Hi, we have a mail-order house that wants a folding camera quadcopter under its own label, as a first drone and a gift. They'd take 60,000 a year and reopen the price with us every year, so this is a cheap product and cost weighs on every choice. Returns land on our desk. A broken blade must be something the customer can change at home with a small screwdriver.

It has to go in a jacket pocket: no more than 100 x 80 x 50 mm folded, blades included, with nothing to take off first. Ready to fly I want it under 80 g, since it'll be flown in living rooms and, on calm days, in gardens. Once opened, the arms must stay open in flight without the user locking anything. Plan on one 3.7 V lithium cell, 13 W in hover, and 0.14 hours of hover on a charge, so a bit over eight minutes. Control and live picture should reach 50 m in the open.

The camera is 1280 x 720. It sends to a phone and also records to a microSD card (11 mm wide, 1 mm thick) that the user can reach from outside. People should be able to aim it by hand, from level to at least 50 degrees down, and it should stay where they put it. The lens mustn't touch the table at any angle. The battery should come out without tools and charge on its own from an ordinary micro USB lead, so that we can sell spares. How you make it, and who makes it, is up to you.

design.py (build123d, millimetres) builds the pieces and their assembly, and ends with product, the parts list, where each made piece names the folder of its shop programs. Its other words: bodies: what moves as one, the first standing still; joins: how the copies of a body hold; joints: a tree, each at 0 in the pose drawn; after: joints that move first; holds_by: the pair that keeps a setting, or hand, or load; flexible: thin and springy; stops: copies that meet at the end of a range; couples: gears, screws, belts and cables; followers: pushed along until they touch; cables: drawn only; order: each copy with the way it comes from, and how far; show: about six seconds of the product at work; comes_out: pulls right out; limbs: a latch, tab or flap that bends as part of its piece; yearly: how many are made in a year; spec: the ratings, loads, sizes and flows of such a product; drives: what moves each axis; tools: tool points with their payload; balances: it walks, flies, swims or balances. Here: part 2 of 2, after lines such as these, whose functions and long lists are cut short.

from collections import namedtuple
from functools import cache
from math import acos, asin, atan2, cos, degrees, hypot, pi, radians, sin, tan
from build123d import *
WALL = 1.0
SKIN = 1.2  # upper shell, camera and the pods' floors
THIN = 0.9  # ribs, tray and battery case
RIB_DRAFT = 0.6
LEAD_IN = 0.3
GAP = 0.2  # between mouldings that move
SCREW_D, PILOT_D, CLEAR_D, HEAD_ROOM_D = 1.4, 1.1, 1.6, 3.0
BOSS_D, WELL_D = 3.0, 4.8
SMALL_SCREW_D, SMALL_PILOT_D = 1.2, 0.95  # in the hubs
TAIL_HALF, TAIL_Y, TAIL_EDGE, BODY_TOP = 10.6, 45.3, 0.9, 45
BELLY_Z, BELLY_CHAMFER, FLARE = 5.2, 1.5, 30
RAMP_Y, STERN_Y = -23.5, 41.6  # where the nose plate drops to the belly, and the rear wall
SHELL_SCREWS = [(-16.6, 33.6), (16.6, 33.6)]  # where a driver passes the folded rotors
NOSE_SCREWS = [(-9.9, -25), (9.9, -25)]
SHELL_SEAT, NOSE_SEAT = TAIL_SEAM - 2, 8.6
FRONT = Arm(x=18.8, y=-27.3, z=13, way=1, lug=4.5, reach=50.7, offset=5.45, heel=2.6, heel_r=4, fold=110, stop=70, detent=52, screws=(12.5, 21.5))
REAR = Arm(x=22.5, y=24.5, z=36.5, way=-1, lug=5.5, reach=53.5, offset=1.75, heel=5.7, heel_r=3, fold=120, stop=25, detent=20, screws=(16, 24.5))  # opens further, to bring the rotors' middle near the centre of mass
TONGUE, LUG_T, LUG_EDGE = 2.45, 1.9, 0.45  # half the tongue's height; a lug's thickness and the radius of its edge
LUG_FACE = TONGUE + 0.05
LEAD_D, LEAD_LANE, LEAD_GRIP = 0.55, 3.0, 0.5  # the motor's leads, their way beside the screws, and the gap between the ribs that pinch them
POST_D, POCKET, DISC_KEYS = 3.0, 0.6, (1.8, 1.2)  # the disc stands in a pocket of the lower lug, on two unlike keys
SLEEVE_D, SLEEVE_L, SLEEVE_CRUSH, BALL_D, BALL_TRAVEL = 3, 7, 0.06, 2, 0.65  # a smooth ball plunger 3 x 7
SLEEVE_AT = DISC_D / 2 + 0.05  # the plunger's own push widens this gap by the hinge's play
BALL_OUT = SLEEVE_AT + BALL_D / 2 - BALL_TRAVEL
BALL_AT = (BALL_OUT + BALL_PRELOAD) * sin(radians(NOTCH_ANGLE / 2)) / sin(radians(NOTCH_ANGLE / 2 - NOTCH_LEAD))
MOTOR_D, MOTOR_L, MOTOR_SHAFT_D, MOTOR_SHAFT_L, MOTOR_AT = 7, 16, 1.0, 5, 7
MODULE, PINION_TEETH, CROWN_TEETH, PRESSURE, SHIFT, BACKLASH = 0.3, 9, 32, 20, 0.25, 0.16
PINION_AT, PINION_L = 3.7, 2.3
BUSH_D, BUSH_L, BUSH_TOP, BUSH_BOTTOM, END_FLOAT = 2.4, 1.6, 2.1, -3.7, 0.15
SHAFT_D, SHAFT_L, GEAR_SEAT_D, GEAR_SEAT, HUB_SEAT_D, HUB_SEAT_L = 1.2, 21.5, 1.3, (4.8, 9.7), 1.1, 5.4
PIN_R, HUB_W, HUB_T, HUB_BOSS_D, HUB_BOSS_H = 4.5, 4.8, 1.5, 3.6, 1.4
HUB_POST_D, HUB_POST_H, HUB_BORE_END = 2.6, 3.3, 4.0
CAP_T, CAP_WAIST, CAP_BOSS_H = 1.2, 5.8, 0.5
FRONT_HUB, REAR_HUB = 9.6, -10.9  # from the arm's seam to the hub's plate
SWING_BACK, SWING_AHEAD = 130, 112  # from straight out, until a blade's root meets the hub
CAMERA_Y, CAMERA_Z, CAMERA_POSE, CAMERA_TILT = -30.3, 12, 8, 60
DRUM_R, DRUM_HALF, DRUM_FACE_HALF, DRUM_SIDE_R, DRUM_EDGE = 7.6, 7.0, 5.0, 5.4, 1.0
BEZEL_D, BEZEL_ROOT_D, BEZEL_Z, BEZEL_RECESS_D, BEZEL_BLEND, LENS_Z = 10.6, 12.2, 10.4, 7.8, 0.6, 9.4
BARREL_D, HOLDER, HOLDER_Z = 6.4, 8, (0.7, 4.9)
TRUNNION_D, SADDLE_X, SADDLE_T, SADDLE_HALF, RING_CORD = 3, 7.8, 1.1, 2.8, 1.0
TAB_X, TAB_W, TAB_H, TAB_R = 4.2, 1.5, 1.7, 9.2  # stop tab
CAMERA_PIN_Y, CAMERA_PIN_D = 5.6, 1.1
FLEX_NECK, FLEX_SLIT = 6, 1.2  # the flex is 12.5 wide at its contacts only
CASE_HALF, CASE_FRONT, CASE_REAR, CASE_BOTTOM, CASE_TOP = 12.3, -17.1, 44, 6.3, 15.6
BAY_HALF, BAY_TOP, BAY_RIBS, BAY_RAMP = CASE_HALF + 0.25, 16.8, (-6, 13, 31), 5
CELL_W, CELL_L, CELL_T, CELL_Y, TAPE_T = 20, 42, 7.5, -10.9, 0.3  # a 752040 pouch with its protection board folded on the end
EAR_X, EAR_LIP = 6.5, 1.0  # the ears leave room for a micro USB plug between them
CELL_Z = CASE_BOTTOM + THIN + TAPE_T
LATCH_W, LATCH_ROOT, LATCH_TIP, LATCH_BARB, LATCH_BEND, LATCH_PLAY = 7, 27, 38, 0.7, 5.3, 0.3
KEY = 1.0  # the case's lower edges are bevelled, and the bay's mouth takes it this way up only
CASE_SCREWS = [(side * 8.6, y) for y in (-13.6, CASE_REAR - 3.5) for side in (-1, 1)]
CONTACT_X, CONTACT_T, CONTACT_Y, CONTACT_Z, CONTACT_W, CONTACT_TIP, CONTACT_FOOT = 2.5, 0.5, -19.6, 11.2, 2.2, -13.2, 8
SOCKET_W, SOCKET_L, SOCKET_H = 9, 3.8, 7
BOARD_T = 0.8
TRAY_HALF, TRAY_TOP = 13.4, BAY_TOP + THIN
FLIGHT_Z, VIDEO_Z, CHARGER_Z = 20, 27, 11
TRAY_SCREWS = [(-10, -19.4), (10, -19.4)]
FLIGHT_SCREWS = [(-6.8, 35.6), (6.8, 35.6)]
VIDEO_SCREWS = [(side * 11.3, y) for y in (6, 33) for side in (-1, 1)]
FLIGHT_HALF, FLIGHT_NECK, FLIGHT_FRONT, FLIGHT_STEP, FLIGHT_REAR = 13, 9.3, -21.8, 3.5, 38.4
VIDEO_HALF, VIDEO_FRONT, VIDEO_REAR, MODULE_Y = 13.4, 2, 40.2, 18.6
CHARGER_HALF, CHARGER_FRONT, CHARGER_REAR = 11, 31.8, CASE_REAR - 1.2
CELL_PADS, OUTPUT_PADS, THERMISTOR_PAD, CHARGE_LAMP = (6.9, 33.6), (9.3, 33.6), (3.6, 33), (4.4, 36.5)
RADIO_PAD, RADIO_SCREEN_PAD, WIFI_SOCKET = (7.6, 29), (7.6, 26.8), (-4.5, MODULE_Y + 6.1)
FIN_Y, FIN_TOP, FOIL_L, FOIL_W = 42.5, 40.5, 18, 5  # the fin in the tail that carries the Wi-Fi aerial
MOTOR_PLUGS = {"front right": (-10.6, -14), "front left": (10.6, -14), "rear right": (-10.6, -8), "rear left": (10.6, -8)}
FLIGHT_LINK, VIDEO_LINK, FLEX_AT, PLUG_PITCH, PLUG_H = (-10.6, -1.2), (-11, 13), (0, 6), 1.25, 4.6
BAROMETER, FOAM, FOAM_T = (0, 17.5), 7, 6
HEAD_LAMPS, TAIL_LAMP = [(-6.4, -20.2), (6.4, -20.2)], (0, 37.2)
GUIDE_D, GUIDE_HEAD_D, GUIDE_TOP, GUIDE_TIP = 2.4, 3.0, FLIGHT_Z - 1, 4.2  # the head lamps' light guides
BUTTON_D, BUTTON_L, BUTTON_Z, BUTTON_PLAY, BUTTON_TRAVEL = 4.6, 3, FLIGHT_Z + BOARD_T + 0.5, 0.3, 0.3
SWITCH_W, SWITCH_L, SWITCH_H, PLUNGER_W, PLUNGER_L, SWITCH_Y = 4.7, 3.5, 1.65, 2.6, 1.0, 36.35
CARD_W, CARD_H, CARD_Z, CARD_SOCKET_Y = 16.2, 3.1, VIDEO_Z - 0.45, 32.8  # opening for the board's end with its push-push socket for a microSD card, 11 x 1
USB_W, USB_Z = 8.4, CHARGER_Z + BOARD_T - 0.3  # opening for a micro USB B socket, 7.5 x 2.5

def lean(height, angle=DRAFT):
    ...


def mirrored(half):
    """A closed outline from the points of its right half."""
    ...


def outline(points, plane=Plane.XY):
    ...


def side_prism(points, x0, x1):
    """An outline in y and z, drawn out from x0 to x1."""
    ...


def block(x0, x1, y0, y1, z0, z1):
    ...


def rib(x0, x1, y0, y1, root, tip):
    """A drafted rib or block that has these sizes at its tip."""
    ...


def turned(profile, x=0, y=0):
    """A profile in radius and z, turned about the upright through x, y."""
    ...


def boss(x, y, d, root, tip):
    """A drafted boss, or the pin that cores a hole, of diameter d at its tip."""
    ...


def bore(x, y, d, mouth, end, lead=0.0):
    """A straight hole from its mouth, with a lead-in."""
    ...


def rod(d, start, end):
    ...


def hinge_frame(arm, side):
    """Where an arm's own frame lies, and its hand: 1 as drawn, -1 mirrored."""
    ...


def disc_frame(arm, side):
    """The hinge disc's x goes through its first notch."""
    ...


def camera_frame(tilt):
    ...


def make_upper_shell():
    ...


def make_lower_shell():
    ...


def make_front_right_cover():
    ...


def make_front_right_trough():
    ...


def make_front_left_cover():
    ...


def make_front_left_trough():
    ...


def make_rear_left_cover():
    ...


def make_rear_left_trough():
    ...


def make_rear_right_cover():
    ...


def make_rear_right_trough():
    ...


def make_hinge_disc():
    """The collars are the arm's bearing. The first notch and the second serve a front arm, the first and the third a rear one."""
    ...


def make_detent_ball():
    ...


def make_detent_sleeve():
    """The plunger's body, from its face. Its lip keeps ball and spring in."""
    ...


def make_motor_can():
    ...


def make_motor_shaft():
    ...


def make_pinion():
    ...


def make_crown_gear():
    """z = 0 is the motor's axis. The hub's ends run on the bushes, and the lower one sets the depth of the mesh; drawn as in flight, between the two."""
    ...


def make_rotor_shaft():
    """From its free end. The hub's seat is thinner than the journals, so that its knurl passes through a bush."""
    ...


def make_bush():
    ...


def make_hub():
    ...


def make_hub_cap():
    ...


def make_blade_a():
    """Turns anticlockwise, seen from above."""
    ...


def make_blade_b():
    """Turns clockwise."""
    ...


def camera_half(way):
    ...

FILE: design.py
@cache
def make_camera_front():
    skin, room = camera_half(1)
    with BuildPart() as front:
        add(turned([(0, 3), (BEZEL_ROOT_D / 2, 3), (BEZEL_ROOT_D / 2, 4), (BEZEL_D / 2, BEZEL_Z), (0, BEZEL_Z)]))
        fillet(front.edges().group_by(Axis.Z)[-1], 0.35)
        add(skin)
        fillet(front.edges().filter_by(GeomType.BSPLINE).filter_by(lambda e: e.bounding_box().min.Z > 3.5 and hypot((e @ 0.5).X, (e @ 0.5).Y) < BEZEL_ROOT_D / 2 + 0.1), BEZEL_BLEND)
        add(room, mode=Mode.SUBTRACT)
        add(boss(0, 0, HOLDER, 3, LENS_Z - WALL), mode=Mode.SUBTRACT)
        add(bore(0, 0, BARREL_D + 0.1, LENS_Z - WALL, BEZEL_Z, LEAD_IN), mode=Mode.SUBTRACT)
        add(bore(0, 0, BEZEL_RECESS_D, BEZEL_Z, LENS_Z, 0.2), mode=Mode.SUBTRACT)
        for side in (-1, 1):
            add(rod(TRUNNION_D, (side * (DRUM_HALF + 0.01), 0, 0), (side * (SADDLE_X + SADDLE_T + 0.3), 0, 0)))
            add(rod(TRUNNION_D, (side * (DRUM_HALF - 0.3), 0, 0), (side * (DRUM_HALF + 0.01), 0, 0)) & block(-9, 9, -2, 2, 0, 2))
            add(bore(0, side * CAMERA_PIN_Y, CAMERA_PIN_D + 0.04, 0, 2, 0.15), mode=Mode.SUBTRACT)
    return front.part


@cache
def make_camera_back():
    skin, room = camera_half(-1)
    with BuildPart() as back:
        add(skin)
        add(block(TAB_X - TAB_W / 2, TAB_X + TAB_W / 2, 0, TAB_H, 0.5 - DRUM_R, -TAB_R))
        add(room, mode=Mode.SUBTRACT)
        for side in (-1, 1):
            add(rib(-3, 3, side * 1.6, side * (1.6 + SKIN), 1.1 - DRUM_R, HOLDER_Z[0]))  # behind the module
            add(turned([(0, -0.1), (CAMERA_PIN_D / 2, -0.1), (CAMERA_PIN_D / 2, 1.4), (CAMERA_PIN_D / 2 - 0.2, 1.6), (0, 1.6)], 0, side * CAMERA_PIN_Y))
        add(block(-DRUM_R, FLEX_NECK / 2 + 0.1, -FLEX_SLIT / 2, FLEX_SLIT / 2, 0, -TAB_R), mode=Mode.SUBTRACT)  # the flex's way out, open to the rim: the back slides over the flex's neck from the side
    return back.part


def make_camera_module():
    with BuildPart() as module:
        add(block(-HOLDER / 2, HOLDER / 2, -HOLDER / 2, HOLDER / 2, *HOLDER_Z))
        fillet(module.edges().filter_by(Axis.Z), 0.5)
        add(bore(0, 0, BARREL_D, HOLDER_Z[1], LENS_Z))
        add(bore(0, 0, BARREL_D - 0.4, LENS_Z - 0.5, LENS_Z), mode=Mode.SUBTRACT)
    return module.part


def make_camera_lens():
    r = BARREL_D / 2 - 0.2
    with BuildPart() as lens:
        add(turned([(0, LENS_Z - 0.5), (r, LENS_Z - 0.5), (r, LENS_Z), (1.3, LENS_Z - 0.1), (1.0, LENS_Z - 0.35), (0.6, LENS_Z - 0.2), (0, LENS_Z - 0.15)]))
    return lens.part


def make_friction_ring():
    with BuildPart() as ring:
        Torus((TRUNNION_D + RING_CORD) / 2, RING_CORD / 2)
    return ring.part


# ---------------------------------------------------------------- battery


def case_block(inset, z0, z1):
    """The battery case's outline, drafted from its rim."""
    wires = []
    for z in (z0, z1):
        d = inset + lean(z - CASE_TOP, RIB_DRAFT)
        face = outline(mirrored([(CASE_HALF - d, CASE_FRONT + d), (CASE_HALF - d, CASE_REAR - d)]), Plane.XY.offset(z))
        wires.append(face.fillet_2d(1.8 - d, face.vertices()).outer_wire())
    return Solid.make_loft(wires, ruled=True)


SOCKET_Y, SOCKET_Z = CASE_FRONT + THIN + 0.1, CASE_BOTTOM + THIN + 0.6


def case_notches():
    """For the contacts in front and the USB socket behind."""
    return [
        rib(-CONTACT_X - 1, CONTACT_X + 1, CASE_FRONT - 1, SOCKET_Y + 0.2, CASE_TOP + 1, CONTACT_Z - 1.8),
        rib(-USB_W / 2, USB_W / 2, CASE_REAR - 2, CASE_REAR + 1, CASE_TOP + 1, USB_Z),
    ]


@cache
def make_battery_case():
    floor = CASE_BOTTOM + THIN
    with BuildPart() as room:
        add(case_block(THIN, floor, CASE_TOP))
        chamfer(room.edges().group_by(Axis.Z)[0], KEY - 0.4)
    with BuildPart() as case:
        add(case_block(0, CASE_BOTTOM, CASE_TOP))
        chamfer(case.edges().group_by(Axis.Z)[0], KEY)
        add(room.part, mode=Mode.SUBTRACT)
        for x, y in CASE_SCREWS:
            top = CHARGER_Z if y > 0 else CHARGER_Z + BOARD_T
            add(boss(x, y, BOSS_D - 0.2, floor, top))
            add(bore(x, y, PILOT_D, top, floor, 0.15), mode=Mode.SUBTRACT)
        for side in (-1, 1):
            add(rib(side * 4.8, side * (4.8 + THIN), CHARGER_FRONT + 0.3, CHARGER_FRONT + 2, floor, CHARGER_Z))  # under the board
            add(rib(side * (SOCKET_W / 2 + 0.1), side * (SOCKET_W / 2 + 0.1 + THIN), CASE_FRONT + 0.5, SOCKET_Y + SOCKET_L, floor, CONTACT_Z))  # beside the socket
        add(block(-SOCKET_W / 2 - 0.5, SOCKET_W / 2 + 0.5, CASE_FRONT + 0.7, SOCKET_Y + SOCKET_L - 0.1, floor, SOCKET_Z))
        add(case_notches(), mode=Mode.SUBTRACT)
        with BuildSketch():  # the slot that frees the latch
            with Locations((0, LATCH_ROOT)):
                Rectangle(LATCH_W + 2, LATCH_TIP - LATCH_ROOT + 1, align=(Align.CENTER, Align.MIN))
                Rectangle(LATCH_W, LATCH_TIP - LATCH_ROOT, align=(Align.CENTER, Align.MIN), mode=Mode.SUBTRACT)
        extrude(amount=floor + 0.1, mode=Mode.SUBTRACT)
        low = CASE_BOTTOM - 0.1 - LATCH_BARB
        add(side_prism([(LATCH_TIP - 3, CASE_BOTTOM), (LATCH_TIP - 0.8, low), (LATCH_TIP, low), (LATCH_TIP, CASE_BOTTOM)], -LATCH_W / 2, LATCH_W / 2))
    return case.part


LID_SEAT = CHARGER_Z + BOARD_T + THIN


@cache
def make_battery_lid():
    with BuildPart() as lid:
        add(case_block(0, CASE_TOP, CASE_TOP + WALL))
        for side in (-1, 1):  # ears to pinch it by, each with a lip for a nail
            add(block(side * EAR_X, side * CASE_HALF, CASE_REAR - 2, TAIL_Y, CASE_TOP, CASE_TOP + WALL))
            add(block(side * EAR_X, side * CASE_HALF, TAIL_Y - THIN, TAIL_Y, CASE_TOP + WALL, CASE_TOP + WALL + EAR_LIP))
        for x, y in CASE_SCREWS:
            add(boss(x, y, WELL_D, CASE_TOP, CHARGER_Z + BOARD_T))
            add(boss(x, y, HEAD_ROOM_D - 0.2, CASE_TOP + 1, LID_SEAT), mode=Mode.SUBTRACT)
            add(bore(x, y, CLEAR_D, CHARGER_Z, CASE_TOP), mode=Mode.SUBTRACT)
        add(block(-USB_W / 2 + 0.1, USB_W / 2 - 0.1, CASE_REAR - SKIN - 0.1, CASE_REAR - 0.1, CASE_TOP, USB_Z + 3.4))
        with BuildSketch(Plane.XY.offset(CASE_TOP)):
            with Locations((0, CELL_Y + CELL_L / 2)), GridLocations(7, 3.4, 3, 11):
                SlotOverall(5, 1.4)
            with Locations(CHARGE_LAMP):
                Circle(0.7)
        extrude(amount=WALL, mode=Mode.SUBTRACT)
    return lid.part


def make_cell():
    with BuildPart() as cell:
        add(block(-CELL_W / 2, CELL_W / 2, 0, CELL_L, 0, CELL_T))
        fillet(cell.edges().filter_by(Axis.Y), 2)
        chamfer(cell.faces().filter_by(Axis.Y).edges(), 0.4)
    return cell.part


def make_cell_tape():
    with BuildPart() as tape:
        add(block(-7, 7, 4, 30, 0, TAPE_T))
    return tape.part


def make_battery_socket():
    with BuildPart() as socket:
        add(block(-SOCKET_W / 2, SOCKET_W / 2, SOCKET_Y, SOCKET_Y + SOCKET_L, SOCKET_Z, SOCKET_Z + SOCKET_H))
        add([block(side * CONTACT_X - 0.6, side * CONTACT_X + 0.6, SOCKET_Y, SOCKET_Y + SOCKET_L, CONTACT_Z - 1.5, CONTACT_Z + 1.5) for side in (-1, 1)], mode=Mode.SUBTRACT)
    return socket.part


def make_socket_clip():
    """A spring fork that pinches one blade."""
    jaw = CONTACT_T / 2 - 0.02
    half = [(0, SOCKET_L), (0.6, SOCKET_L), (0.6, SOCKET_L - 1.2), (jaw + 0.2, 1.2), (0.55, 0.3), (0.4, 0.3), (jaw, 1.0), (jaw, 1.4), (0.4, SOCKET_L - 1.2), (0.4, SOCKET_L - 0.3), (0, SOCKET_L - 0.3)]
    with BuildPart() as clip:
        with BuildSketch(Plane.XY.offset(-1)):
            Polygon(*half, align=None)
            mirror(about=Plane.YZ)
        extrude(amount=2)
    return clip.part


# The contact lies flat in its own frame: x is the craft's y, y its height. Its foot stands between a rib and the bulkhead, which take the battery's push and pull
CONTACT = [
    (CONTACT_Y - 1, CONTACT_FOOT), (CONTACT_Y + 1.35, CONTACT_FOOT), (CONTACT_Y + 1.35, CONTACT_Z - CONTACT_W / 2),
    (CONTACT_TIP - 0.6, CONTACT_Z - CONTACT_W / 2), (CONTACT_TIP, CONTACT_Z - 0.5), (CONTACT_TIP, CONTACT_Z + 0.5),
    (CONTACT_TIP - 0.6, CONTACT_Z + CONTACT_W / 2), (CONTACT_Y + 1, CONTACT_Z + CONTACT_W / 2), (CONTACT_Y + 1, FLIGHT_Z), (CONTACT_Y + 0.5, FLIGHT_Z),
    (CONTACT_Y + 0.5, FLIGHT_Z + 1.6), (CONTACT_Y - 0.5, FLIGHT_Z + 1.6), (CONTACT_Y - 0.5, FLIGHT_Z), (CONTACT_Y - 1, FLIGHT_Z),
]
CONTACT_HOLE = 1.2


def make_battery_contact():
    with BuildPart() as contact:
        with BuildSketch():
            Polygon(*CONTACT, align=None)
        extrude(amount=CONTACT_T)
    return contact.part


# ---------------------------------------------------------------- tray and boards


@cache
def make_tray():
    front, rear = CASE_FRONT - 1, STERN_Y - 2.6
    (lamp_x, lamp_y), ear_y, lamp_r = HEAD_LAMPS[1], TRAY_SCREWS[1][1], GUIDE_D / 2 + WALL
    with BuildPart() as tray:
        with BuildSketch(Plane.XY.offset(BAY_TOP)):
            half = [(lamp_x - lamp_r, front), (lamp_x - lamp_r, lamp_y), (TRAY_SCREWS[1][0], lamp_y), (TRAY_SCREWS[1][0], ear_y), (TRAY_HALF, ear_y), (TRAY_HALF, rear), (CASE_HALF - 1, rear), (CASE_HALF - 1, STERN_Y - 0.4)]
            Polygon(*mirrored(half), align=None)
            with Locations(*TRAY_SCREWS):
                Circle(1.8)
            with Locations(*HEAD_LAMPS):
                Circle(lamp_r)
                Circle(GUIDE_D / 2 + 0.05, mode=Mode.SUBTRACT)
            with Locations((0, 8.5)), GridLocations(0, 16.5, 1, 3):
                RectangleRounded(17, 14, 2, mode=Mode.SUBTRACT)
            with Locations((0, front)):  # the contacts pass here
                Rectangle(2 * CONTACT_X + 3, 8, mode=Mode.SUBTRACT)
        extrude(amount=THIN)
        for x, y in TRAY_SCREWS:
            add(boss(x, y, BOSS_D + 0.4, TRAY_TOP, FLIGHT_Z))
            add(bore(x, y, CLEAR_D, FLIGHT_Z, BAY_TOP), mode=Mode.SUBTRACT)
        for places, top, end in ((FLIGHT_SCREWS, FLIGHT_Z, BAY_TOP), (VIDEO_SCREWS, VIDEO_Z, VIDEO_Z - 7)):
            add([boss(x, y, BOSS_D, TRAY_TOP, top) for x, y in places])
            add([bore(x, y, PILOT_D, top, end, 0.15) for x, y in places], mode=Mode.SUBTRACT)
    return tray.part


Board = namedtuple("Board", "edge holes")
FLIGHT = Board(mirrored([(FLIGHT_HALF - 1, FLIGHT_FRONT), (FLIGHT_HALF, FLIGHT_FRONT + 1), (FLIGHT_HALF, FLIGHT_STEP - 0.5), (FLIGHT_NECK + 1, FLIGHT_STEP - 0.5), (FLIGHT_NECK, FLIGHT_STEP + 0.5), (FLIGHT_NECK, FLIGHT_REAR)]), TRAY_SCREWS + FLIGHT_SCREWS)
VIDEO = Board(mirrored([(VIDEO_HALF, VIDEO_FRONT), (VIDEO_HALF, VIDEO_REAR - 2), (VIDEO_HALF - 2, VIDEO_REAR), (CARD_W / 2 + 0.1, VIDEO_REAR), (CARD_W / 2 - GAP, VIDEO_REAR + 0.3), (CARD_W / 2 - GAP, STERN_Y)]), VIDEO_SCREWS)
CHARGER = Board(mirrored([(CHARGER_HALF, CHARGER_FRONT), (CHARGER_HALF, CHARGER_REAR - 0.5), (CHARGER_HALF - 0.5, CHARGER_REAR)]), CASE_SCREWS[2:])


def bare_board(board, plated=()):
    with BuildPart() as card:
        with BuildSketch():
            Polygon(*board.edge, align=None)
            with Locations(*board.holes):
                Circle(CLEAR_D / 2, mode=Mode.SUBTRACT)
            for place in plated:
                with Locations(place):
                    Circle(CONTACT_HOLE / 2, mode=Mode.SUBTRACT)
        extrude(amount=BOARD_T)
    return card.part


def make_flight_board():
    return bare_board(FLIGHT, [(side * CONTACT_X, CONTACT_Y) for side in (-1, 1)])


def make_video_board():
    return bare_board(VIDEO)


def make_charging_board():
    return bare_board(CHARGER)


def plug_body(poles, grow, z0, z1):
    """A plug's housing, with the key that lets it in one way only."""
    half = (poles - 1) * PLUG_PITCH / 2 + 0.9 + grow
    return block(-half, half, -0.9 - grow, 0.9 + grow, z0, z1).fuse(block(-0.4 - grow, 0.4 + grow, 0, 1.2 + grow, z0, z1))


def plug_socket(poles):
    half = (poles - 1) * PLUG_PITCH / 2 + 1.5
    with BuildPart() as socket:
        add(block(-half, half, -1.5, 1.7, 0, PLUG_H - 1))
        add(plug_body(poles, -0.02, 0.8, PLUG_H), mode=Mode.SUBTRACT)
    return socket.part


def plug(poles):
    with BuildPart() as housing:
        add(plug_body(poles, 0, 0.8, PLUG_H))
        with Locations((0, 0, PLUG_H)), GridLocations(PLUG_PITCH, 0, poles, 1):
            Hole(0.4, 1.5)
    return housing.part


def make_motor_socket():
    return plug_socket(2)


def make_motor_plug():
    return plug(2)


def make_link_socket():
    return plug_socket(4)


def make_link_plug():
    return plug(4)


BUTTON_BACK = SWITCH_Y + SWITCH_L / 2 + PLUNGER_L


def make_power_switch():
    with BuildPart() as switch:
        add(block(-SWITCH_W / 2, SWITCH_W / 2, -SWITCH_L / 2, SWITCH_L / 2, 0, SWITCH_H))
        add(block(-PLUNGER_W / 2 - 0.05, PLUNGER_W / 2 + 0.05, 0, SWITCH_L / 2, 0.3, 1.4), mode=Mode.SUBTRACT)
    return switch.part


def make_switch_plunger():
    with BuildPart() as plunger:
        add(block(-PLUNGER_W / 2, PLUNGER_W / 2, BUTTON_TRAVEL, SWITCH_L / 2 + PLUNGER_L, 0.35, 1.35))
    return plunger.part


def make_power_button():
    """Clear, so that it is the tail lamp's lens too."""
    r = BUTTON_D / 2
    with BuildPart() as button:
        add(turned([(0, 0), (r + 0.9, 0), (r + 0.9, WALL), (r, WALL), (r - 0.03, BUTTON_L), (0, BUTTON_L)]))
        fillet(button.edges().group_by(Axis.Z)[-1], 0.4)
    return button.part


def make_light_guide():
    """Hangs in the tray under a head lamp. Its frosted dome stands out of the belly's ramp."""
    length = TRAY_TOP - GUIDE_TIP
    with BuildPart() as guide:
        add(turned([(0, 0), (GUIDE_D / 2, 0), (GUIDE_D / 2 - lean(length, 0.5), -length), (0, -length)]))
        fillet(guide.edges().group_by(Axis.Z)[0], 0.9)
        add(boss(0, 0, GUIDE_HEAD_D, 0, GUIDE_TOP - TRAY_TOP))
    return guide.part


def make_barometer_foam():
    """Open-cell. It hangs by its adhesive from the video board; its bare face rests on the barometer and keeps draught and light off it."""
    with BuildPart() as foam:
        with BuildSketch():
            RectangleRounded(FOAM, FOAM, 1)
        extrude(amount=FOAM_T)
    return foam.part


def make_video_aerial():
    with BuildPart() as aerial:
        add(block(-FOIL_L / 2, FOIL_L / 2, -FOIL_W, 0, 0, 0.3))
    return aerial.part


def make_screw(d, length):
    """Pan-head tapping screw with a cross recess."""
    r, high = 0.96 * d, 0.83 * d
    with BuildPart() as screw:
        add(turned([(0, -length), (0.1 * d, -length), (d / 2, 0.8 * d - length), (d / 2, 0), (r, 0), (r, high), (0, high)]))
        fillet(screw.edges().group_by(Axis.Z)[-1], 0.42 * d)
        with BuildSketch(Plane.XY.offset(high)):
            Rectangle(d, 0.22 * d)
            Rectangle(0.22 * d, d)
        extrude(amount=-0.45 * d, mode=Mode.SUBTRACT)
    return screw.part


# ---------------------------------------------------------------- where the copies stand

# A corner: its arm, its side, the way its rotor turns seen from above, the hub's heading, and the heading of the blade on each end of the hub
Corner = namedtuple("Corner", "name arm side spin hub blades")
CORNERS = [
    Corner("front right", FRONT, -1, 1, 16, (262, 268)),
    Corner("front left", FRONT, 1, -1, -16, (272, 278)),
    Corner("rear right", REAR, -1, -1, -12, (104, 98)),
    Corner("rear left", REAR, 1, 1, 20, (82, 77)),
]


def on_arm(c, x, y, z):
    place, hand = hinge_frame(c.arm, c.side)
    return place * Pos(x, hand * y, z)


def on_pod(c, z):
    return on_arm(c, c.arm.reach, c.arm.offset, z)


def motor_frame(c):
    return on_arm(c, c.arm.reach - MOTOR_AT, c.arm.offset, 0) * Rot(0, 90, 0)


def detent_frame(c, at):
    """On the line of the sprung ball; z points away from the hinge."""
    place, hand = hinge_frame(c.arm, c.side)
    return place * Rot(0, 0, hand * c.arm.detent) * Pos(at, 0, 0) * Rot(0, 90, 0)


def hub_frame(c):
    return Location(on_pod(c, FRONT_HUB if c.arm is FRONT else REAR_HUB).position, (0, 0, c.hub)) * Rot(0 if c.arm is FRONT else 180, 0, 0)


def blade_frame(c, k):
    pin = hub_frame(c) * Pos((PIN_R, -PIN_R)[k], 0, HUB_T + HUB_POST_H / 2)
    return Location(pin.position, (0, 0, c.blades[k]))


def blade_opening(c, k):
    """How far a stowed blade turns until it points straight out."""
    return (c.hub + 180 * k - c.blades[k] + 180) % 360 - 180


def blade_range(c, k):
    """From stowed, against the other blade, past straight out until it meets the hub."""
    opening = blade_opening(c, k)
    return sorted((0, opening + c.spin * (SWING_AHEAD if opening * c.spin > 0 else -SWING_BACK)))


def upward(x, y, z):
    """A screw that is driven from below."""
    return Location((x, y, z), (180, 0, 0))


def ring_frame(side):
    return Location((side * (DRUM_HALF + SADDLE_X) / 2, CAMERA_Y, CAMERA_Z), (0, 90, 0))


FLIGHT_TOP, VIDEO_TOP = FLIGHT_Z + BOARD_T, VIDEO_Z + BOARD_T
MOTOR_SOCKETS = [Location((*MOTOR_PLUGS[c.name], FLIGHT_TOP), (0, 0, 90 * c.side)) for c in CORNERS]
LINK_SOCKETS = [Location((*FLIGHT_LINK, FLIGHT_TOP), (0, 0, -90)), Location((*VIDEO_LINK, VIDEO_TOP), (0, 0, -90))]
SWITCH_AT = Pos(0, SWITCH_Y, FLIGHT_TOP)
AERIAL_AT = Location((0, FIN_Y, FIN_TOP), (90 - RIB_DRAFT, 0, 0))

if __name__ == "__main__":
    can, motor_shaft, pinion, crown_gear, rotor_shaft, bush = make_motor_can(), make_motor_shaft(), make_pinion(), make_crown_gear(), make_rotor_shaft(), make_bush()
    disc, ball, sleeve, hub, cap, guide = make_hinge_disc(), make_detent_ball(), make_detent_sleeve(), make_hub(), make_hub_cap(), make_light_guide()
    blade_a, blade_b, ring, contact, clip = make_blade_a(), make_blade_b(), make_friction_ring(), make_battery_contact(), make_socket_clip()
    motor_socket, motor_plug, link_socket, link_plug = make_motor_socket(), make_motor_plug(), make_link_socket(), make_link_plug()
    small_screw, screw, long_screw, tray_screw = make_screw(SMALL_SCREW_D, 5), make_screw(SCREW_D, 4), make_screw(SCREW_D, 5), make_screw(SCREW_D, 7)
    camera = camera_frame(CAMERA_POSE)
    arms = [on_arm(c, 0, 0, 0) for c in CORNERS]
    assembly = Compound(children=[
        Location() * make_lower_shell(),  # Lower shell-1
        Location() * make_upper_shell(),  # Upper shell-1
        Location() * make_tray(),  # Tray-1
        Pos(0, 0, FLIGHT_Z) * make_flight_board(),  # Flight board-1
        Pos(0, 0, VIDEO_Z) * make_video_board(),  # Video board-1
        *[Plane.YZ.offset(side * CONTACT_X - CONTACT_T / 2).location * contact for side in (-1, 1)],  # Battery contact
        *[place * motor_socket for place in MOTOR_SOCKETS],  # Motor socket
        *[place * motor_plug for place in MOTOR_SOCKETS],  # Motor plug
        *[place * link_socket for place in LINK_SOCKETS],  # Link socket
        *[place * link_plug for place in LINK_SOCKETS],  # Link plug
        SWITCH_AT * make_power_switch(),  # Power switch-1
        SWITCH_AT * make_switch_plunger(),  # Switch plunger-1
        Location((0, BUTTON_BACK, BUTTON_Z), (-90, 0, 0)) * make_power_button(),  # Power button-1
        *[Pos(x, y, TRAY_TOP) * guide for x, y in HEAD_LAMPS],  # Light guide
        Pos(*BAROMETER, VIDEO_Z - FOAM_T) * make_barometer_foam(),  # Barometer foam-1
        AERIAL_AT * make_video_aerial(),  # Video aerial-1
        camera * make_camera_front(),  # Camera front-1
        camera * make_camera_back(),  # Camera back-1
        camera * make_camera_module(),  # Camera module-1
        camera * make_camera_lens(),  # Camera lens-1
        *[ring_frame(side) * ring for side in (-1, 1)],  # Friction ring
        Location() * make_battery_case(),  # Battery case-1
        Location() * make_battery_lid(),  # Battery lid-1
        Pos(0, CELL_Y, CELL_Z) * make_cell(),  # Cell-1
        Pos(0, CELL_Y, CELL_Z - TAPE_T) * make_cell_tape(),  # Cell tape-1
        Pos(0, 0, CHARGER_Z) * make_charging_board(),  # Charging board-1
        Location() * make_battery_socket(),  # Battery socket-1
        *[Pos(side * CONTACT_X, SOCKET_Y, CONTACT_Z) * clip for side in (-1, 1)],  # Socket clip
        arms[0] * make_front_right_cover(),  # Front right cover-1
        arms[0] * make_front_right_trough(),  # Front right trough-1
        arms[1] * make_front_left_cover(),  # Front left cover-1
        arms[1] * make_front_left_trough(),  # Front left trough-1
        arms[2] * make_rear_right_cover(),  # Rear right cover-1
        arms[2] * make_rear_right_trough(),  # Rear right trough-1
        arms[3] * make_rear_left_cover(),  # Rear left cover-1
        arms[3] * make_rear_left_trough(),  # Rear left trough-1
        *[disc_frame(c.arm, c.side) * disc for c in CORNERS],  # Hinge disc
        *[detent_frame(c, BALL_AT) * ball for c in CORNERS],  # Detent ball
        *[detent_frame(c, SLEEVE_AT) * sleeve for c in CORNERS],  # Detent sleeve
        *[motor_frame(c) * can for c in CORNERS],  # Motor can
        *[motor_frame(c) * motor_shaft for c in CORNERS],  # Motor shaft
        *[motor_frame(c) * Pos(0, 0, MOTOR_AT - PINION_AT - PINION_L) * pinion for c in CORNERS],  # Pinion
        *[on_pod(c, 0) * Rot(0, 0, 180 / CROWN_TEETH) * crown_gear for c in CORNERS],  # Crown gear
        *[hub_frame(c) * Pos(0, 0, HUB_BORE_END - SHAFT_L) * rotor_shaft for c in CORNERS],  # Rotor shaft
        *[on_pod(c, z) * bush for c in CORNERS for z in (BUSH_BOTTOM - BUSH_L, BUSH_TOP)],  # Bush
        *[hub_frame(c) * hub for c in CORNERS],  # Hub
        *[hub_frame(c) * Pos(0, 0, HUB_T + HUB_POST_H) * cap for c in CORNERS],  # Hub cap
        *[blade_frame(c, k) * blade_a for c in CORNERS if c.spin > 0 for k in (0, 1)],  # Blade A
        *[blade_frame(c, k) * blade_b for c in CORNERS if c.spin < 0 for k in (0, 1)],  # Blade B
        *[hub_frame(c) * Pos(x, 0, HUB_T + HUB_POST_H + CAP_T + CAP_BOSS_H) * small_screw for c in CORNERS for x in (PIN_R, -PIN_R)],  # Hub screw
        *[upward(*on_arm(c, 0, 0, -LUG_FACE - LUG_T).position) * long_screw for c in CORNERS],  # Disc screw
        *[upward(*on_arm(c, x, c.arm.offset, -WALL).position) * screw for c in CORNERS for x in c.arm.screws],  # Arm screw
        *[upward(x, y, z) * long_screw for places, z in ((NOSE_SCREWS, NOSE_SEAT), (SHELL_SCREWS, SHELL_SEAT)) for x, y in places],  # Shell screw
        *[Pos(x, y, FLIGHT_TOP) * tray_screw for x, y in TRAY_SCREWS],  # Tray screw
        *[Pos(x, y, FLIGHT_TOP) * screw for x, y in FLIGHT_SCREWS],  # Flight board screw
        *[Pos(x, y, VIDEO_TOP) * screw for x, y in VIDEO_SCREWS],  # Video board screw
        *[Pos(x, y, LID_SEAT) * long_screw for x, y in CASE_SCREWS],  # Battery screw
    ])


# ---------------------------------------------------------------- the product

GREY = "#4b4d4f plastic"
MOTOR = "coreless motor 7 x 16, knurled shaft 1, 3.7 V, 70000 rpm, 0.55 ohm"
DETENT = "smooth ball plunger 3 x 7, ball 2, spring 4.5 to 7.5 N"
CAMERA = "camera module 1280 x 720, 2.8 V, with lens and 24-way flex, 6 wide at its neck"
SOCKET = "blade socket, 2 poles at 5 mm, 12 A"
RATIO = CROWN_TEETH / PINION_TEETH
# A rotor hovers with 17 g at 8300 rpm and 1.25 A. At full throttle it lifts 24.5 g from a cell at 3.7 V, after 0.1 ohm in the battery and 0.1 ohm in driver and leads, and 29 g from a fresh one.
# The controller reads the motors' current on a shunt, keeps each under its peak, and cuts a blocked one
TORQUE_AN_AMP, IDLE_AMPS, HOVER_AMPS, FULL_AMPS, PEAK_AMPS, FULL_RPM, GEAR_YIELD = 0.0005, 0.12, 1.25, 1.75, 2.5, 10000, 0.85
SHOW_TURNS = 4


def rotor_torque(amps):
    return round(TORQUE_AN_AMP * (amps - IDLE_AMPS) * RATIO * GEAR_YIELD, 4)


def xyz(place, *point):
    return [round(v, 3) for v in (place * Pos(*point) if point else place).position]


def way_of(place, *way):
    return [round(v, 4) for v in (place * Pos(*way)).position - place.position]


def many(piece, first, last):
    return [f"{piece}-{k}" for k in range(first, last + 1)]


def pair(piece, n):
    return many(piece, 2 * n - 1, 2 * n)


def made(name, material, finish=GREY):
    return {name: {"folder": name.lower().replace(" ", "_"), "material": material, "finish": finish}}


def cable(d, finish, points):
    """points: body and place; the lead runs smoothly through them."""
    places = [Vector(p) for _, p in points]
    ways = [(after - before).normalized() for before, after in zip([places[0], *places], [*places[1:], places[-1]])]
    through = [[body, [round(v, 2) for v in place], [round(v, 3) for v in way]] for (body, _), place, way in zip(points, places, ways)]
    return {"d": d, "finish": f"{finish} plastic", "through": through}


def motor_lead(c, pole):
    """From the motor through the grip beside the arm's screw, round the hinge disc, and in a loop to its plug.
    Opening the arm draws 7 to 8 out of the loop, which has 14 to spare. The plus lead (pole 1) goes to the socket's pin 1."""
    arm, step, rear = c.arm, LEAD_D / 2 * pole, c.arm.reach - MOTOR_AT - MOTOR_L
    lane, low, socket = arm.offset - LEAD_LANE + step, -LEAD_GRIP / 2, MOTOR_SOCKETS[CORNERS.index(c)]
    inside = [(rear + 0.4, arm.offset - 1.4 + step, 0), (rear - 1.2, arm.offset - 1.6 + step, 0), *((x, lane, low) for x in (arm.screws[1] + 1.5, arm.screws[1] - 1.5, arm.screws[0] - 2))]
    if arm is FRONT:
        inside += [(7, arm.offset - LEAD_LANE + 0.1, step), (5.4, 1.8, step), (4.4, 0.4, step), (4.1, -1.2, step)]
        loop = [(15.6, -24.4, arm.z), (13.2, -23.6, 15), (12.8, -23.4, 20), (11.8, -21.5, 24), (9, -19.5, 26.3), (6.8, -16.5, 27.8), (6.5, -12.5, 29), (8.2, -10.5, 30), (10.2, -12, 29.5)]
    else:
        inside += [(7, arm.offset - LEAD_LANE, step), (5.4, -1.6, step), (4, -2.2, step)]
        loop = [(18, 22, arm.z), (15, 22.5, 36.3), (10, 23.5, 36), (7, 21, 35.5), (10, 18.6, 35), (13.6, 17.2, 34.5), (14.8, 12, 33), (14.6, 4, 31.5), (13.4, -2.5, 30), (11.4, -6, 29)]
    points = [(f"{c.name} arm", xyz(on_arm(c, *p))) for p in inside] + [("frame", (c.side * (x - step), y, z + step)) for x, y, z in loop]
    points += [("frame", xyz(socket, -pole * PLUG_PITCH / 2, 0, PLUG_H + high)) for high in (1.2, -1.5)]
    clockwise = c.spin > 0  # the motor, seen from its shaft
    return cable(LEAD_D, {(True, 1): "red", (True, -1): "blue", (False, 1): "white", (False, -1): "black"}[clockwise, pole], points)


def link_lead(k, finish):
    (x0, y0), (x1, y1), step = FLIGHT_LINK, VIDEO_LINK, (k - 1.5) * PLUG_PITCH
    low, high = FLIGHT_TOP + PLUG_H, VIDEO_TOP + PLUG_H
    points = [(x0, y0 + step, low - 1.5), (x0, y0 + step, low + 2), (x0 + 0.6 * k, y0 + step + 1, high - 1.5), (x0 + 0.6 * k, 6, high + 3), (x1 + 0.3 * k, y1 - step - 2, high + 3.2), (x1, y1 - step, high + 1), (x1, y1 - step, high - 1.5)]
    return cable(0.55, finish, [("frame", p) for p in points])

def battery_leads(side, finish):
    lane, low, gap = CELL_W / 2 + 0.65, CELL_Z + 0.6, CELL_Y - 0.6
    beside_cell = [(lane, CELL_Y + along, low) for along in (CELL_L - 1, CELL_L - 4, 4, 1.2)]
    to_socket = [(*OUTPUT_PADS, CHARGER_Z), (OUTPUT_PADS[0] + 0.4, OUTPUT_PADS[1] - 0.6, low + 0.9), *beside_cell, (lane - 1.6, gap, low), (5.5, gap, low + 1), (3.4, gap, CONTACT_Z - 0.6), (CONTACT_X, SOCKET_Y + SOCKET_L, CONTACT_Z)]
    from_cell = [(CELL_PADS[0] - 2, CELL_Y + CELL_L, CELL_Z + CELL_T - 1.6), (CELL_PADS[0] - 0.6, CELL_PADS[1] - 0.6, CELL_Z + CELL_T - 2), (*CELL_PADS, CHARGER_Z + BOARD_T)]
    return [cable(1.1, finish, [("battery", (side * x, y, z)) for x, y, z in points]) for points in (to_socket, from_cell)]


def thermistor_lead():
    x, y = THERMISTOR_PAD
    points = [(x - 1.2, CELL_Y + CELL_L, CELL_Z + CELL_T - 1.6), (x - 0.3, y - 0.5, CELL_Z + CELL_T - 2), (x, y, CHARGER_Z + BOARD_T)]
    return cable(LEAD_D, "white", [("battery", p) for p in points])


def camera_flex():
    """Out of the drum's back, up behind the nose with slack for the tilt, and over the flight board."""
    inside = [("camera", xyz(SIGHT, 0, 0, z)) for z in (HOLDER_Z[0], -4, 0.3 - DRUM_R)]
    bow = [(-21.6, 14.6), (-22.8, 19.5), (-20.5, 23.8), (-12, 25.5), (-3, 26.5), (VIDEO_FRONT - 0.5, VIDEO_TOP + 0.6), (FLEX_AT[1], VIDEO_TOP + 0.1)]
    return cable(0.2, "#b06a1c", inside + [("frame", (0, y, z)) for y, z in bow])


def radio_aerial():
    """Thin coax out of the board stack to the nose. Its last 31, without screen, is the quarter-wave aerial and lies under the shell's back."""
    screened = [(*RADIO_PAD, FLIGHT_TOP), (*RADIO_SCREEN_PAD, FLIGHT_TOP + 0.9), (5.5, 20, 23.5), (4.4, 8, 23.5), (4.4, -14, 23.5), (4.4, -17.6, 25.6)]
    bare = [(2.5, -16.5, 28.6), (0, -13, 30.8), (0, -5.5, 33.7), (0, 3, 35.7), (0, 8, 36.6)]
    return cable(0.8, "grey", [("frame", p) for p in screened + bare])


def video_coax():
    """From the foil aerial in the tail down to the module's socket."""
    x, y = WIFI_SOCKET
    points = [xyz(AERIAL_AT, 0, -FOIL_W / 2, 0.3), (-1, FIN_Y - 3.5, 37), (x + 0.5, y + 7, 34), (x, y + 2.5, VIDEO_TOP + 3.4), (x, y, VIDEO_TOP + 0.1)]
    return cable(0.8, "black", [("frame", p) for p in points])


def corner_parts(c, n):
    """Bodies, joints, joins and steps of one arm with its drive and rotor."""
    cover, trough = f"{c.name.capitalize()} cover-1", f"{c.name.capitalize()} trough-1"
    arm, rotor, motor, ball = (f"{c.name} {part}" for part in ("arm", "rotor", "motor", "ball"))
    blades = pair("Blade A" if c.spin > 0 else "Blade B", 1 if c.arm is FRONT else 2)
    blade_names = [f"{c.name} blade {k + 1}" for k in (0, 1)]
    opened = {f"{other.name} arm": other.arm.fold for other in CORNERS if other.side == c.side}
    spread = {name: blade_opening(c, k) for k, name in enumerate(blade_names)}
    up, down, outward, away = [0, 0, 1], [0, 0, -1], way_of(motor_frame(c), 0, 0, 1), way_of(hub_frame(c), 0, 0, 1)
    disc, can, shaft, pinion, gear, spindle, hub, cap, sphere, sleeve = (f"{piece}-{n}" for piece in ("Hinge disc", "Motor can", "Motor shaft", "Pinion", "Crown gear", "Rotor shaft", "Hub", "Hub cap", "Detent ball", "Detent sleeve"))
    low_bush, high_bush = pair("Bush", n)
    return {
        "bodies": {
            arm: [trough, cover, can, low_bush, high_bush, sleeve, *pair("Arm screw", n)],
            rotor: [spindle, gear, hub, cap, *pair("Hub screw", n)],
            motor: [shaft, pinion],
            ball: [sphere],
            **{name: [blade] for name, blade in zip(blade_names, blades)},
        },
        "joins": [[low_bush, trough, "press"], [high_bush, cover, "press"], [cover, trough, "snap"], [pinion, shaft, "press"], [gear, spindle, "press"], [hub, spindle, "press"]],
        "joints": [
            {"name": arm, "type": "hinge", "on": "frame", "moves": arm, "at": xyz(on_arm(c, 0, 0, 0)), "axis": [0, 0, -c.side * c.arm.way], "range": [0, c.arm.fold], "holds_by": [sphere, disc]},
            {"name": ball, "type": "slide", "on": arm, "moves": ball, "at": xyz(detent_frame(c, BALL_AT)), "axis": way_of(detent_frame(c, 0), 0, 0, 1), "range": [round(BALL_OUT - BALL_AT, 2), round(BALL_OUT + BALL_TRAVEL - BALL_AT, 2)]},
            {"name": rotor, "type": "hinge", "on": arm, "moves": rotor, "at": xyz(on_pod(c, 0)), "axis": up, "after": {**opened, **spread}},
            {"name": motor, "type": "hinge", "on": arm, "moves": motor, "at": xyz(motor_frame(c)), "axis": outward},
            *({"name": name, "type": "hinge", "on": rotor, "moves": name, "at": xyz(blade_frame(c, k)), "axis": up, "range": blade_range(c, k), "after": opened} for k, name in enumerate(blade_names)),
        ],
        "stops": [
            {"joint": arm, "at": 0, "between": [trough, "Lower shell-1"]},
            {"joint": arm, "at": c.arm.fold, "between": [trough, "Lower shell-1"]},
            *([{"joint": arm, "at": c.arm.fold, "between": [cover, "Upper shell-1"]}] if c.arm is FRONT else []),
        ],
        "couples": [{"follows": motor, "drive": rotor, "ratio": -RATIO, "between": [pinion, gear]}],
        "followers": [{"joint": ball, "between": [sphere, disc], "toward": -1}],
        "drives": [{"joint": rotor, "by": [can, shaft], "rated": rotor_torque(FULL_AMPS), "peak": rotor_torque(PEAK_AMPS), "speed": 6 * FULL_RPM}],
        "cables": [motor_lead(c, pole) for pole in (-1, 1)],
        "spread": spread,
        "order": [
            {"group": f"{c.name} gear", "steps": [{"put": [spindle]}, {"put": [gear], "from": [-v for v in away], "travel": 12}]},
            {"group": f"{c.name} motor", "steps": [{"put": [can, shaft]}, {"put": [pinion], "from": outward, "travel": 6}]},
            {"group": f"{c.name} cover", "steps": [{"put": [cover]}, {"put": [high_bush], "from": down, "travel": 8}]},
            {"group": f"{c.name} rotor", "steps": [{"put": [hub]}, *({"put": [blade], "from": away, "travel": 8} for blade in (blades if (c.side < 0) == (c.arm is FRONT) else blades[::-1])), {"put": [cap], "from": away, "travel": 5}, {"put": pair("Hub screw", n), "from": away, "travel": 6}]},
            {"group": f"{c.name} arm", "steps": [
                {"put": [trough]},
                {"put": [low_bush], "from": up, "travel": 8},
                {"put": [f"@{c.name} gear"], "from": up, "travel": 20},
                {"put": [f"@{c.name} motor"], "from": up, "travel": 8},
                {"put": [disc], "from": up, "travel": 5},
                {"put": [sleeve, sphere], "from": up, "travel": 4},
                {"put": [f"@{c.name} cover"], "from": up, "travel": 18},
                {"put": pair("Arm screw", n), "from": down, "travel": 9},
                {"put": [f"@{c.name} rotor"], "from": away, "travel": 8},
            ]},
            {"put": [f"@{c.name} arm"], "path": [[0, 0, POCKET], [25 * c.side, 0, 0]]},
            {"put": [f"Motor plug-{n}"], "from": up, "travel": 12},
        ],
    }


PARTS = [corner_parts(c, n) for n, c in enumerate(CORNERS, 1)]
gathered = lambda key, parts=PARTS: [item for part in parts for item in part[key]]
UP, DOWN = [0, 0, 1], [0, 0, -1]
SIGHT = camera_frame(CAMERA_POSE)
BEHIND = way_of(SIGHT, 0, 0, -1)

product = {
    "name": "Folding mini quadcopter with camera",
    "yearly": 60000,
    "pieces": {
        **{k: v for name in ("Lower shell", "Upper shell", "Tray", "Camera front", "Camera back", "Battery case", "Battery lid") for k, v in made(name, "ABS").items()},
        **{k: v for c in CORNERS for half in ("cover", "trough") for k, v in made(f"{c.name.capitalize()} {half}", "ABS").items()},
        **made("Hinge disc", "acetal (POM)", "#38393b plastic"),
        **made("Crown gear", "acetal (POM)", "white plastic"),
        **made("Pinion", "PA6", "#e8e4d8 plastic"),
        **made("Hub", "PA6"),
        **made("Hub cap", "PA6"),
        **made("Blade A", "PA6"),
        **made("Blade B", "PA6"),
        **made("Power button", "PC", "clear"),
        **made("Light guide", "PC", "clear"),
        **made("Rotor shaft", "stainless steel 420", "stainless steel"),
        **made("Battery contact", "brass C260", "gold"),
        **made("Barometer foam", "foam", "black foam"),
        **made("Flight board", "FR4", "green"),
        **made("Video board", "FR4", "green"),
        **made("Charging board", "FR4", "green"),
        "Motor can": {"bought": MOTOR, "material": "steel, nickel plated", "finish": "nickel", "grams": 2.5},
        "Motor shaft": {"bought": MOTOR, "material": "stainless steel", "finish": "steel", "grams": 0.15},
        "Bush": {"bought": "oiled sintered bush 1.2 x 2.4 x 1.6", "material": "sintered bronze", "finish": "bronze", "grams": 0.035},
        "Detent sleeve": {"bought": DETENT, "material": "stainless steel", "finish": "steel", "grams": 0.2},
        "Detent ball": {"bought": DETENT, "material": "hardened stainless steel", "finish": "steel", "grams": 0.03},
        "Friction ring": {"bought": "ORING 3x1", "material": "rubber NBR", "finish": "black rubber"},
        "Camera module": {"bought": CAMERA, "material": "plastic", "finish": "black plastic", "grams": 0.6},
        "Camera lens": {"bought": CAMERA, "material": "glass", "finish": "#27384d plastic", "grams": 0.03},
        "Cell": {"bought": "lithium polymer pouch cell 752040, 3.7 V, 520 mAh, 25C, 42 long with protection board and thermistor", "material": "cell in aluminium foil", "finish": "aluminium", "grams": 12},
        "Cell tape": {"bought": "double-sided foam tape 0.3", "material": "foam", "finish": "white", "grams": 0.03},
        "Battery socket": {"bought": SOCKET, "material": "PA6", "finish": "black plastic", "grams": 0.25},
        "Socket clip": {"bought": SOCKET, "material": "phosphor bronze", "finish": "gold", "grams": 0.03, "flexible": True},
        "Motor socket": {"bought": "keyed board socket, 2 poles at 1.25 mm, 2.5 A", "material": "PA6", "finish": "white plastic", "grams": 0.06},
        "Motor plug": {"bought": "keyed crimp plug, 2 poles at 1.25 mm, 2.5 A", "material": "PA6", "finish": "white plastic", "grams": 0.04},
        "Link socket": {"bought": "keyed board socket, 4 poles at 1.25 mm, 2.5 A", "material": "PA6", "finish": "white plastic", "grams": 0.1},
        "Link plug": {"bought": "keyed crimp plug, 4 poles at 1.25 mm, 2.5 A", "material": "PA6", "finish": "white plastic", "grams": 0.07},
        "Power switch": {"bought": "side tactile switch EVQPUJ 4.7 x 3.5, 1.6 N, 50 mA", "material": "PA6", "finish": "steel", "grams": 0.05},
        "Switch plunger": {"bought": "side tactile switch EVQPUJ 4.7 x 3.5, 1.6 N, 50 mA", "material": "PA6", "finish": "black plastic", "grams": 0.01},
        "Video aerial": {"bought": "adhesive foil aerial 2.4 GHz with MHF III (W.FL) lead", "material": "copper on polyimide", "finish": "black plastic", "grams": 0.1},
        "Hub screw": {"bought": "TAPPING 1.2x5", "finish": "nickel"},
        **{name: {"bought": "TAPPING 1.4x5", "finish": "nickel"} for name in ("Shell screw", "Disc screw", "Battery screw")},
        "Tray screw": {"bought": "TAPPING 1.4x7", "finish": "nickel"},
        **{name: {"bought": "TAPPING 1.4x4", "finish": "nickel"} for name in ("Arm screw", "Flight board screw", "Video board screw")},
    },
    "bodies": {
        "frame": ["Lower shell-1", "Upper shell-1"],
        "camera": ["Camera front-1", "Camera back-1", "Camera module-1", "Camera lens-1", *pair("Friction ring", 1)],
        "battery": ["Battery case-1", "Battery lid-1", "Cell-1", "Cell tape-1", "Charging board-1", "Battery socket-1", *pair("Socket clip", 1), *many("Battery screw", 1, 4)],
        "button": ["Power button-1"],
        "plunger": ["Switch plunger-1"],
        **{name: copies for part in PARTS for name, copies in part["bodies"].items()},
    },
    "joins": [
        *gathered("joins"),
        *([copy, "Flight board-1", "solder"] for copy in (*pair("Battery contact", 1), *many("Motor socket", 1, 4), "Link socket-1", "Power switch-1")),
        ["Link socket-2", "Video board-1", "solder"],
        # The plugs hold by friction and are pulled by hand
        *([f"Motor plug-{n}", f"Motor socket-{n}", "press"] for n in range(1, 5)),
        *([f"Link plug-{n}", f"Link socket-{n}", "press"] for n in (1, 2)),
        ["Barometer foam-1", "Video board-1", "glue"],
        ["Video aerial-1", "Lower shell-1", "glue"],
        ["Camera back-1", "Camera front-1", "glue"],
        ["Camera module-1", "Camera front-1", "glue"],
        ["Camera lens-1", "Camera module-1", "glue"],
        ["Cell tape-1", "Battery case-1", "glue"],
        ["Cell-1", "Cell tape-1", "glue"],
        ["Battery socket-1", "Battery case-1", "glue"],
    ],
    "joints": [
        *gathered("joints"),
        {"name": "camera", "type": "hinge", "on": "frame", "moves": "camera", "at": xyz(SIGHT), "axis": [1, 0, 0], "range": [-CAMERA_POSE, CAMERA_TILT - CAMERA_POSE], "holds_by": ["Friction ring-1", "Lower shell-1"]},
        {"name": "battery", "type": "slide", "on": "frame", "moves": "battery", "at": [0, 12, CONTACT_Z], "axis": [0, 1, 0], "range": [0, 60], "comes_out": True, "after": {"latch": LATCH_BEND}, "holds_by": ["Battery case-1", "Lower shell-1"]},
        {"name": "button", "type": "slide", "on": "frame", "moves": "button", "at": [0, STERN_Y, BUTTON_Z], "axis": [0, -1, 0], "range": [-BUTTON_PLAY, BUTTON_TRAVEL], "holds_by": "hand"},  # the switch's spring returns it, and it lies free in its play
        {"name": "plunger", "type": "slide", "on": "frame", "moves": "plunger", "at": [0, SWITCH_Y, BUTTON_Z], "axis": [0, -1, 0], "range": [0, BUTTON_TRAVEL]},
    ],
    "limbs": [{"name": "latch", "of": "Battery case-1", "box": [[-LATCH_W / 2 - 0.3, LATCH_ROOT, BELLY_Z - GAP], [LATCH_W / 2 + 0.3, LATCH_TIP + 0.3, CASE_BOTTOM + THIN + 0.1]], "at": [0, LATCH_ROOT, CASE_BOTTOM + THIN / 2], "axis": [1, 0, 0], "range": [0, LATCH_BEND]}],
    "stops": [
        *gathered("stops"),
        {"joint": "camera", "at": -CAMERA_POSE, "between": ["Camera back-1", "Lower shell-1"]},
        {"joint": "camera", "at": CAMERA_TILT - CAMERA_POSE, "between": ["Camera back-1", "Upper shell-1"]},
        {"joint": "battery", "at": 0, "between": ["Battery case-1", "Lower shell-1"]},
        {"joint": "button", "at": -BUTTON_PLAY, "between": ["Power button-1", "Lower shell-1"]},
        {"joint": "plunger", "at": BUTTON_TRAVEL, "between": ["Switch plunger-1", "Power switch-1"]},
    ],
    "couples": gathered("couples"),
    "followers": [*gathered("followers"), {"joint": "plunger", "between": ["Switch plunger-1", "Power button-1"], "toward": -1}],
    "drives": gathered("drives"),
    "tools": [{"on": "Camera front-1", "at": xyz(SIGHT, 0, 0, BEZEL_Z), "payload_kg": 0}],
    "balances": True,
    # Rails. VBAT: the cell, 3.7 V, 3.6 A in hover, 7.5 A at full throttle and 10.5 A at the peak, through the charging board, two 1.1 leads, the blade socket and the two contacts.
    # VSW: VBAT behind the flight board's power latch, 0.5 A, for the lamps and, by the link's four leads with the serial pair, for the video board.
    # 3.3 V: a linear regulator on the flight board, 50 mA, and one behind a step-up to 3.9 V on the video board, 350 mA. 2.8 V and 1.2 V: on the video board, for the camera by its flex.
    # 5 V: USB, 0.25 A, to the charger, which reads the cell's thermistor by a third lead and puts its lamp out when the cell is full.
    # Each motor: a 5 A MOSFET with a flyback diode on the flight board, a keyed plug, and two leads through its hinge; all four return through one shunt. Inertial sensor and barometer: on the flight board's I2C.
    # The button is read by the controller, which drops the power latch and so cuts the drives; the handset's stop does the same by radio.
    "cables": [
        *gathered("cables"),
        *(link_lead(k, finish) for k, finish in enumerate(("white", "yellow", "black", "red"))),
        *battery_leads(1, "red"),
        *battery_leads(-1, "black"),
        thermistor_lead(),
        camera_flex(),
        radio_aerial(),
        video_coax(),
    ],
    "order": [
        {"put": ["Lower shell-1"]},
        {"put": ["Power button-1"], "from": [0, -1, 0], "travel": 4},
        {"put": ["Tray-1"], "path": [[0, -2.4, 0], [0, 0, 20]]},
        {"put": pair("Light guide", 1), "from": UP, "travel": 18},
        {"group": "flight board", "steps": [
            {"put": ["Flight board-1"]},
            {"put": pair("Battery contact", 1), "from": DOWN, "travel": 3},
            {"put": [*many("Motor socket", 1, 4), "Link socket-1"], "from": UP, "travel": 3},
            {"put": ["Power switch-1", "Switch plunger-1"], "from": UP, "travel": 3},
        ]},
        {"put": ["@flight board"], "from": UP, "travel": 26},
        {"put": [*pair("Tray screw", 1), *pair("Flight board screw", 1)], "from": UP, "travel": 16},
        {"group": "video board", "steps": [{"put": ["Video board-1"]}, {"put": ["Link socket-2"], "from": UP, "travel": 3}, {"put": ["Barometer foam-1"], "from": DOWN, "travel": 3}]},
        {"put": ["@video board"], "path": [[0, -3, 0], [0, 0, 16]]},
        {"put": many("Video board screw", 1, 4), "from": UP, "travel": 12},
        {"put": ["Video aerial-1"], "path": [[0, -2, 0], [0, 0, 8]]},
        {"group": "camera", "steps": [
            {"put": ["Camera front-1"]},
            {"put": ["Camera module-1", "Camera lens-1"], "from": BEHIND, "travel": 12},
            {"put": ["Camera back-1"], "path": [[3 * v for v in BEHIND], [2 * DRUM_HALF, 0, 0]]},
            {"put": ["Friction ring-1"], "from": [-1, 0, 0], "travel": 4},
            {"put": ["Friction ring-2"], "from": [1, 0, 0], "travel": 4},
        ]},
        {"put": ["@camera"], "path": [[0, 0, 1.6], [0, -2.5, 0], [0, 0, 16]]},
        {"put": pair("Link plug", 1), "from": UP, "travel": 12},
        *gathered("order", PARTS[::-1]),
        # For the next two steps all four arms are swung open on their discs
        {"put": ["Upper shell-1"], "from": UP, "travel": 35},
        {"put": many("Disc screw", 1, 4), "from": DOWN, "travel": 7},
        {"put": many("Shell screw", 1, 4), "from": DOWN, "travel": 8},
        {"group": "battery", "steps": [
            {"put": ["Battery case-1"]},
            {"put": ["Battery socket-1", *pair("Socket clip", 1)], "from": UP, "travel": 10},
            {"put": ["Cell tape-1"], "from": UP, "travel": 10},
            {"put": ["Cell-1"], "from": UP, "travel": 10},
            {"put": ["Charging board-1"], "from": UP, "travel": 8},
            {"put": ["Battery lid-1"], "from": UP, "travel": 8},
            {"put": many("Battery screw", 1, 4), "from": UP, "travel": 10},
        ]},
        {"put": ["@battery"], "from": [0, 1, 0], "travel": 62},
    ],
    "show": [
        {"move": {"front right arm": FRONT.fold, "front left arm": FRONT.fold}, "seconds": 1.2},
        {"move": {"rear right arm": REAR.fold, "rear left arm": REAR.fold}, "seconds": 1.2},
        {"move": {name: angle for part in PARTS for name, angle in part["spread"].items()}, "seconds": 0.8},
        {"move": {f"{c.name} rotor": 360 * c.spin for c in CORNERS}, "seconds": 0.8},
        {"move": {"camera": 35, **{f"{c.name} rotor": 360 * SHOW_TURNS * c.spin for c in CORNERS}}, "seconds": 2.4, "steady": True},
    ],
    "spec": {
        "size": [85, None, 40],
        "grams": 64,
        "volts": 3.7,
        "watts": 13,
        "run_hours": 0.14,
    },
}
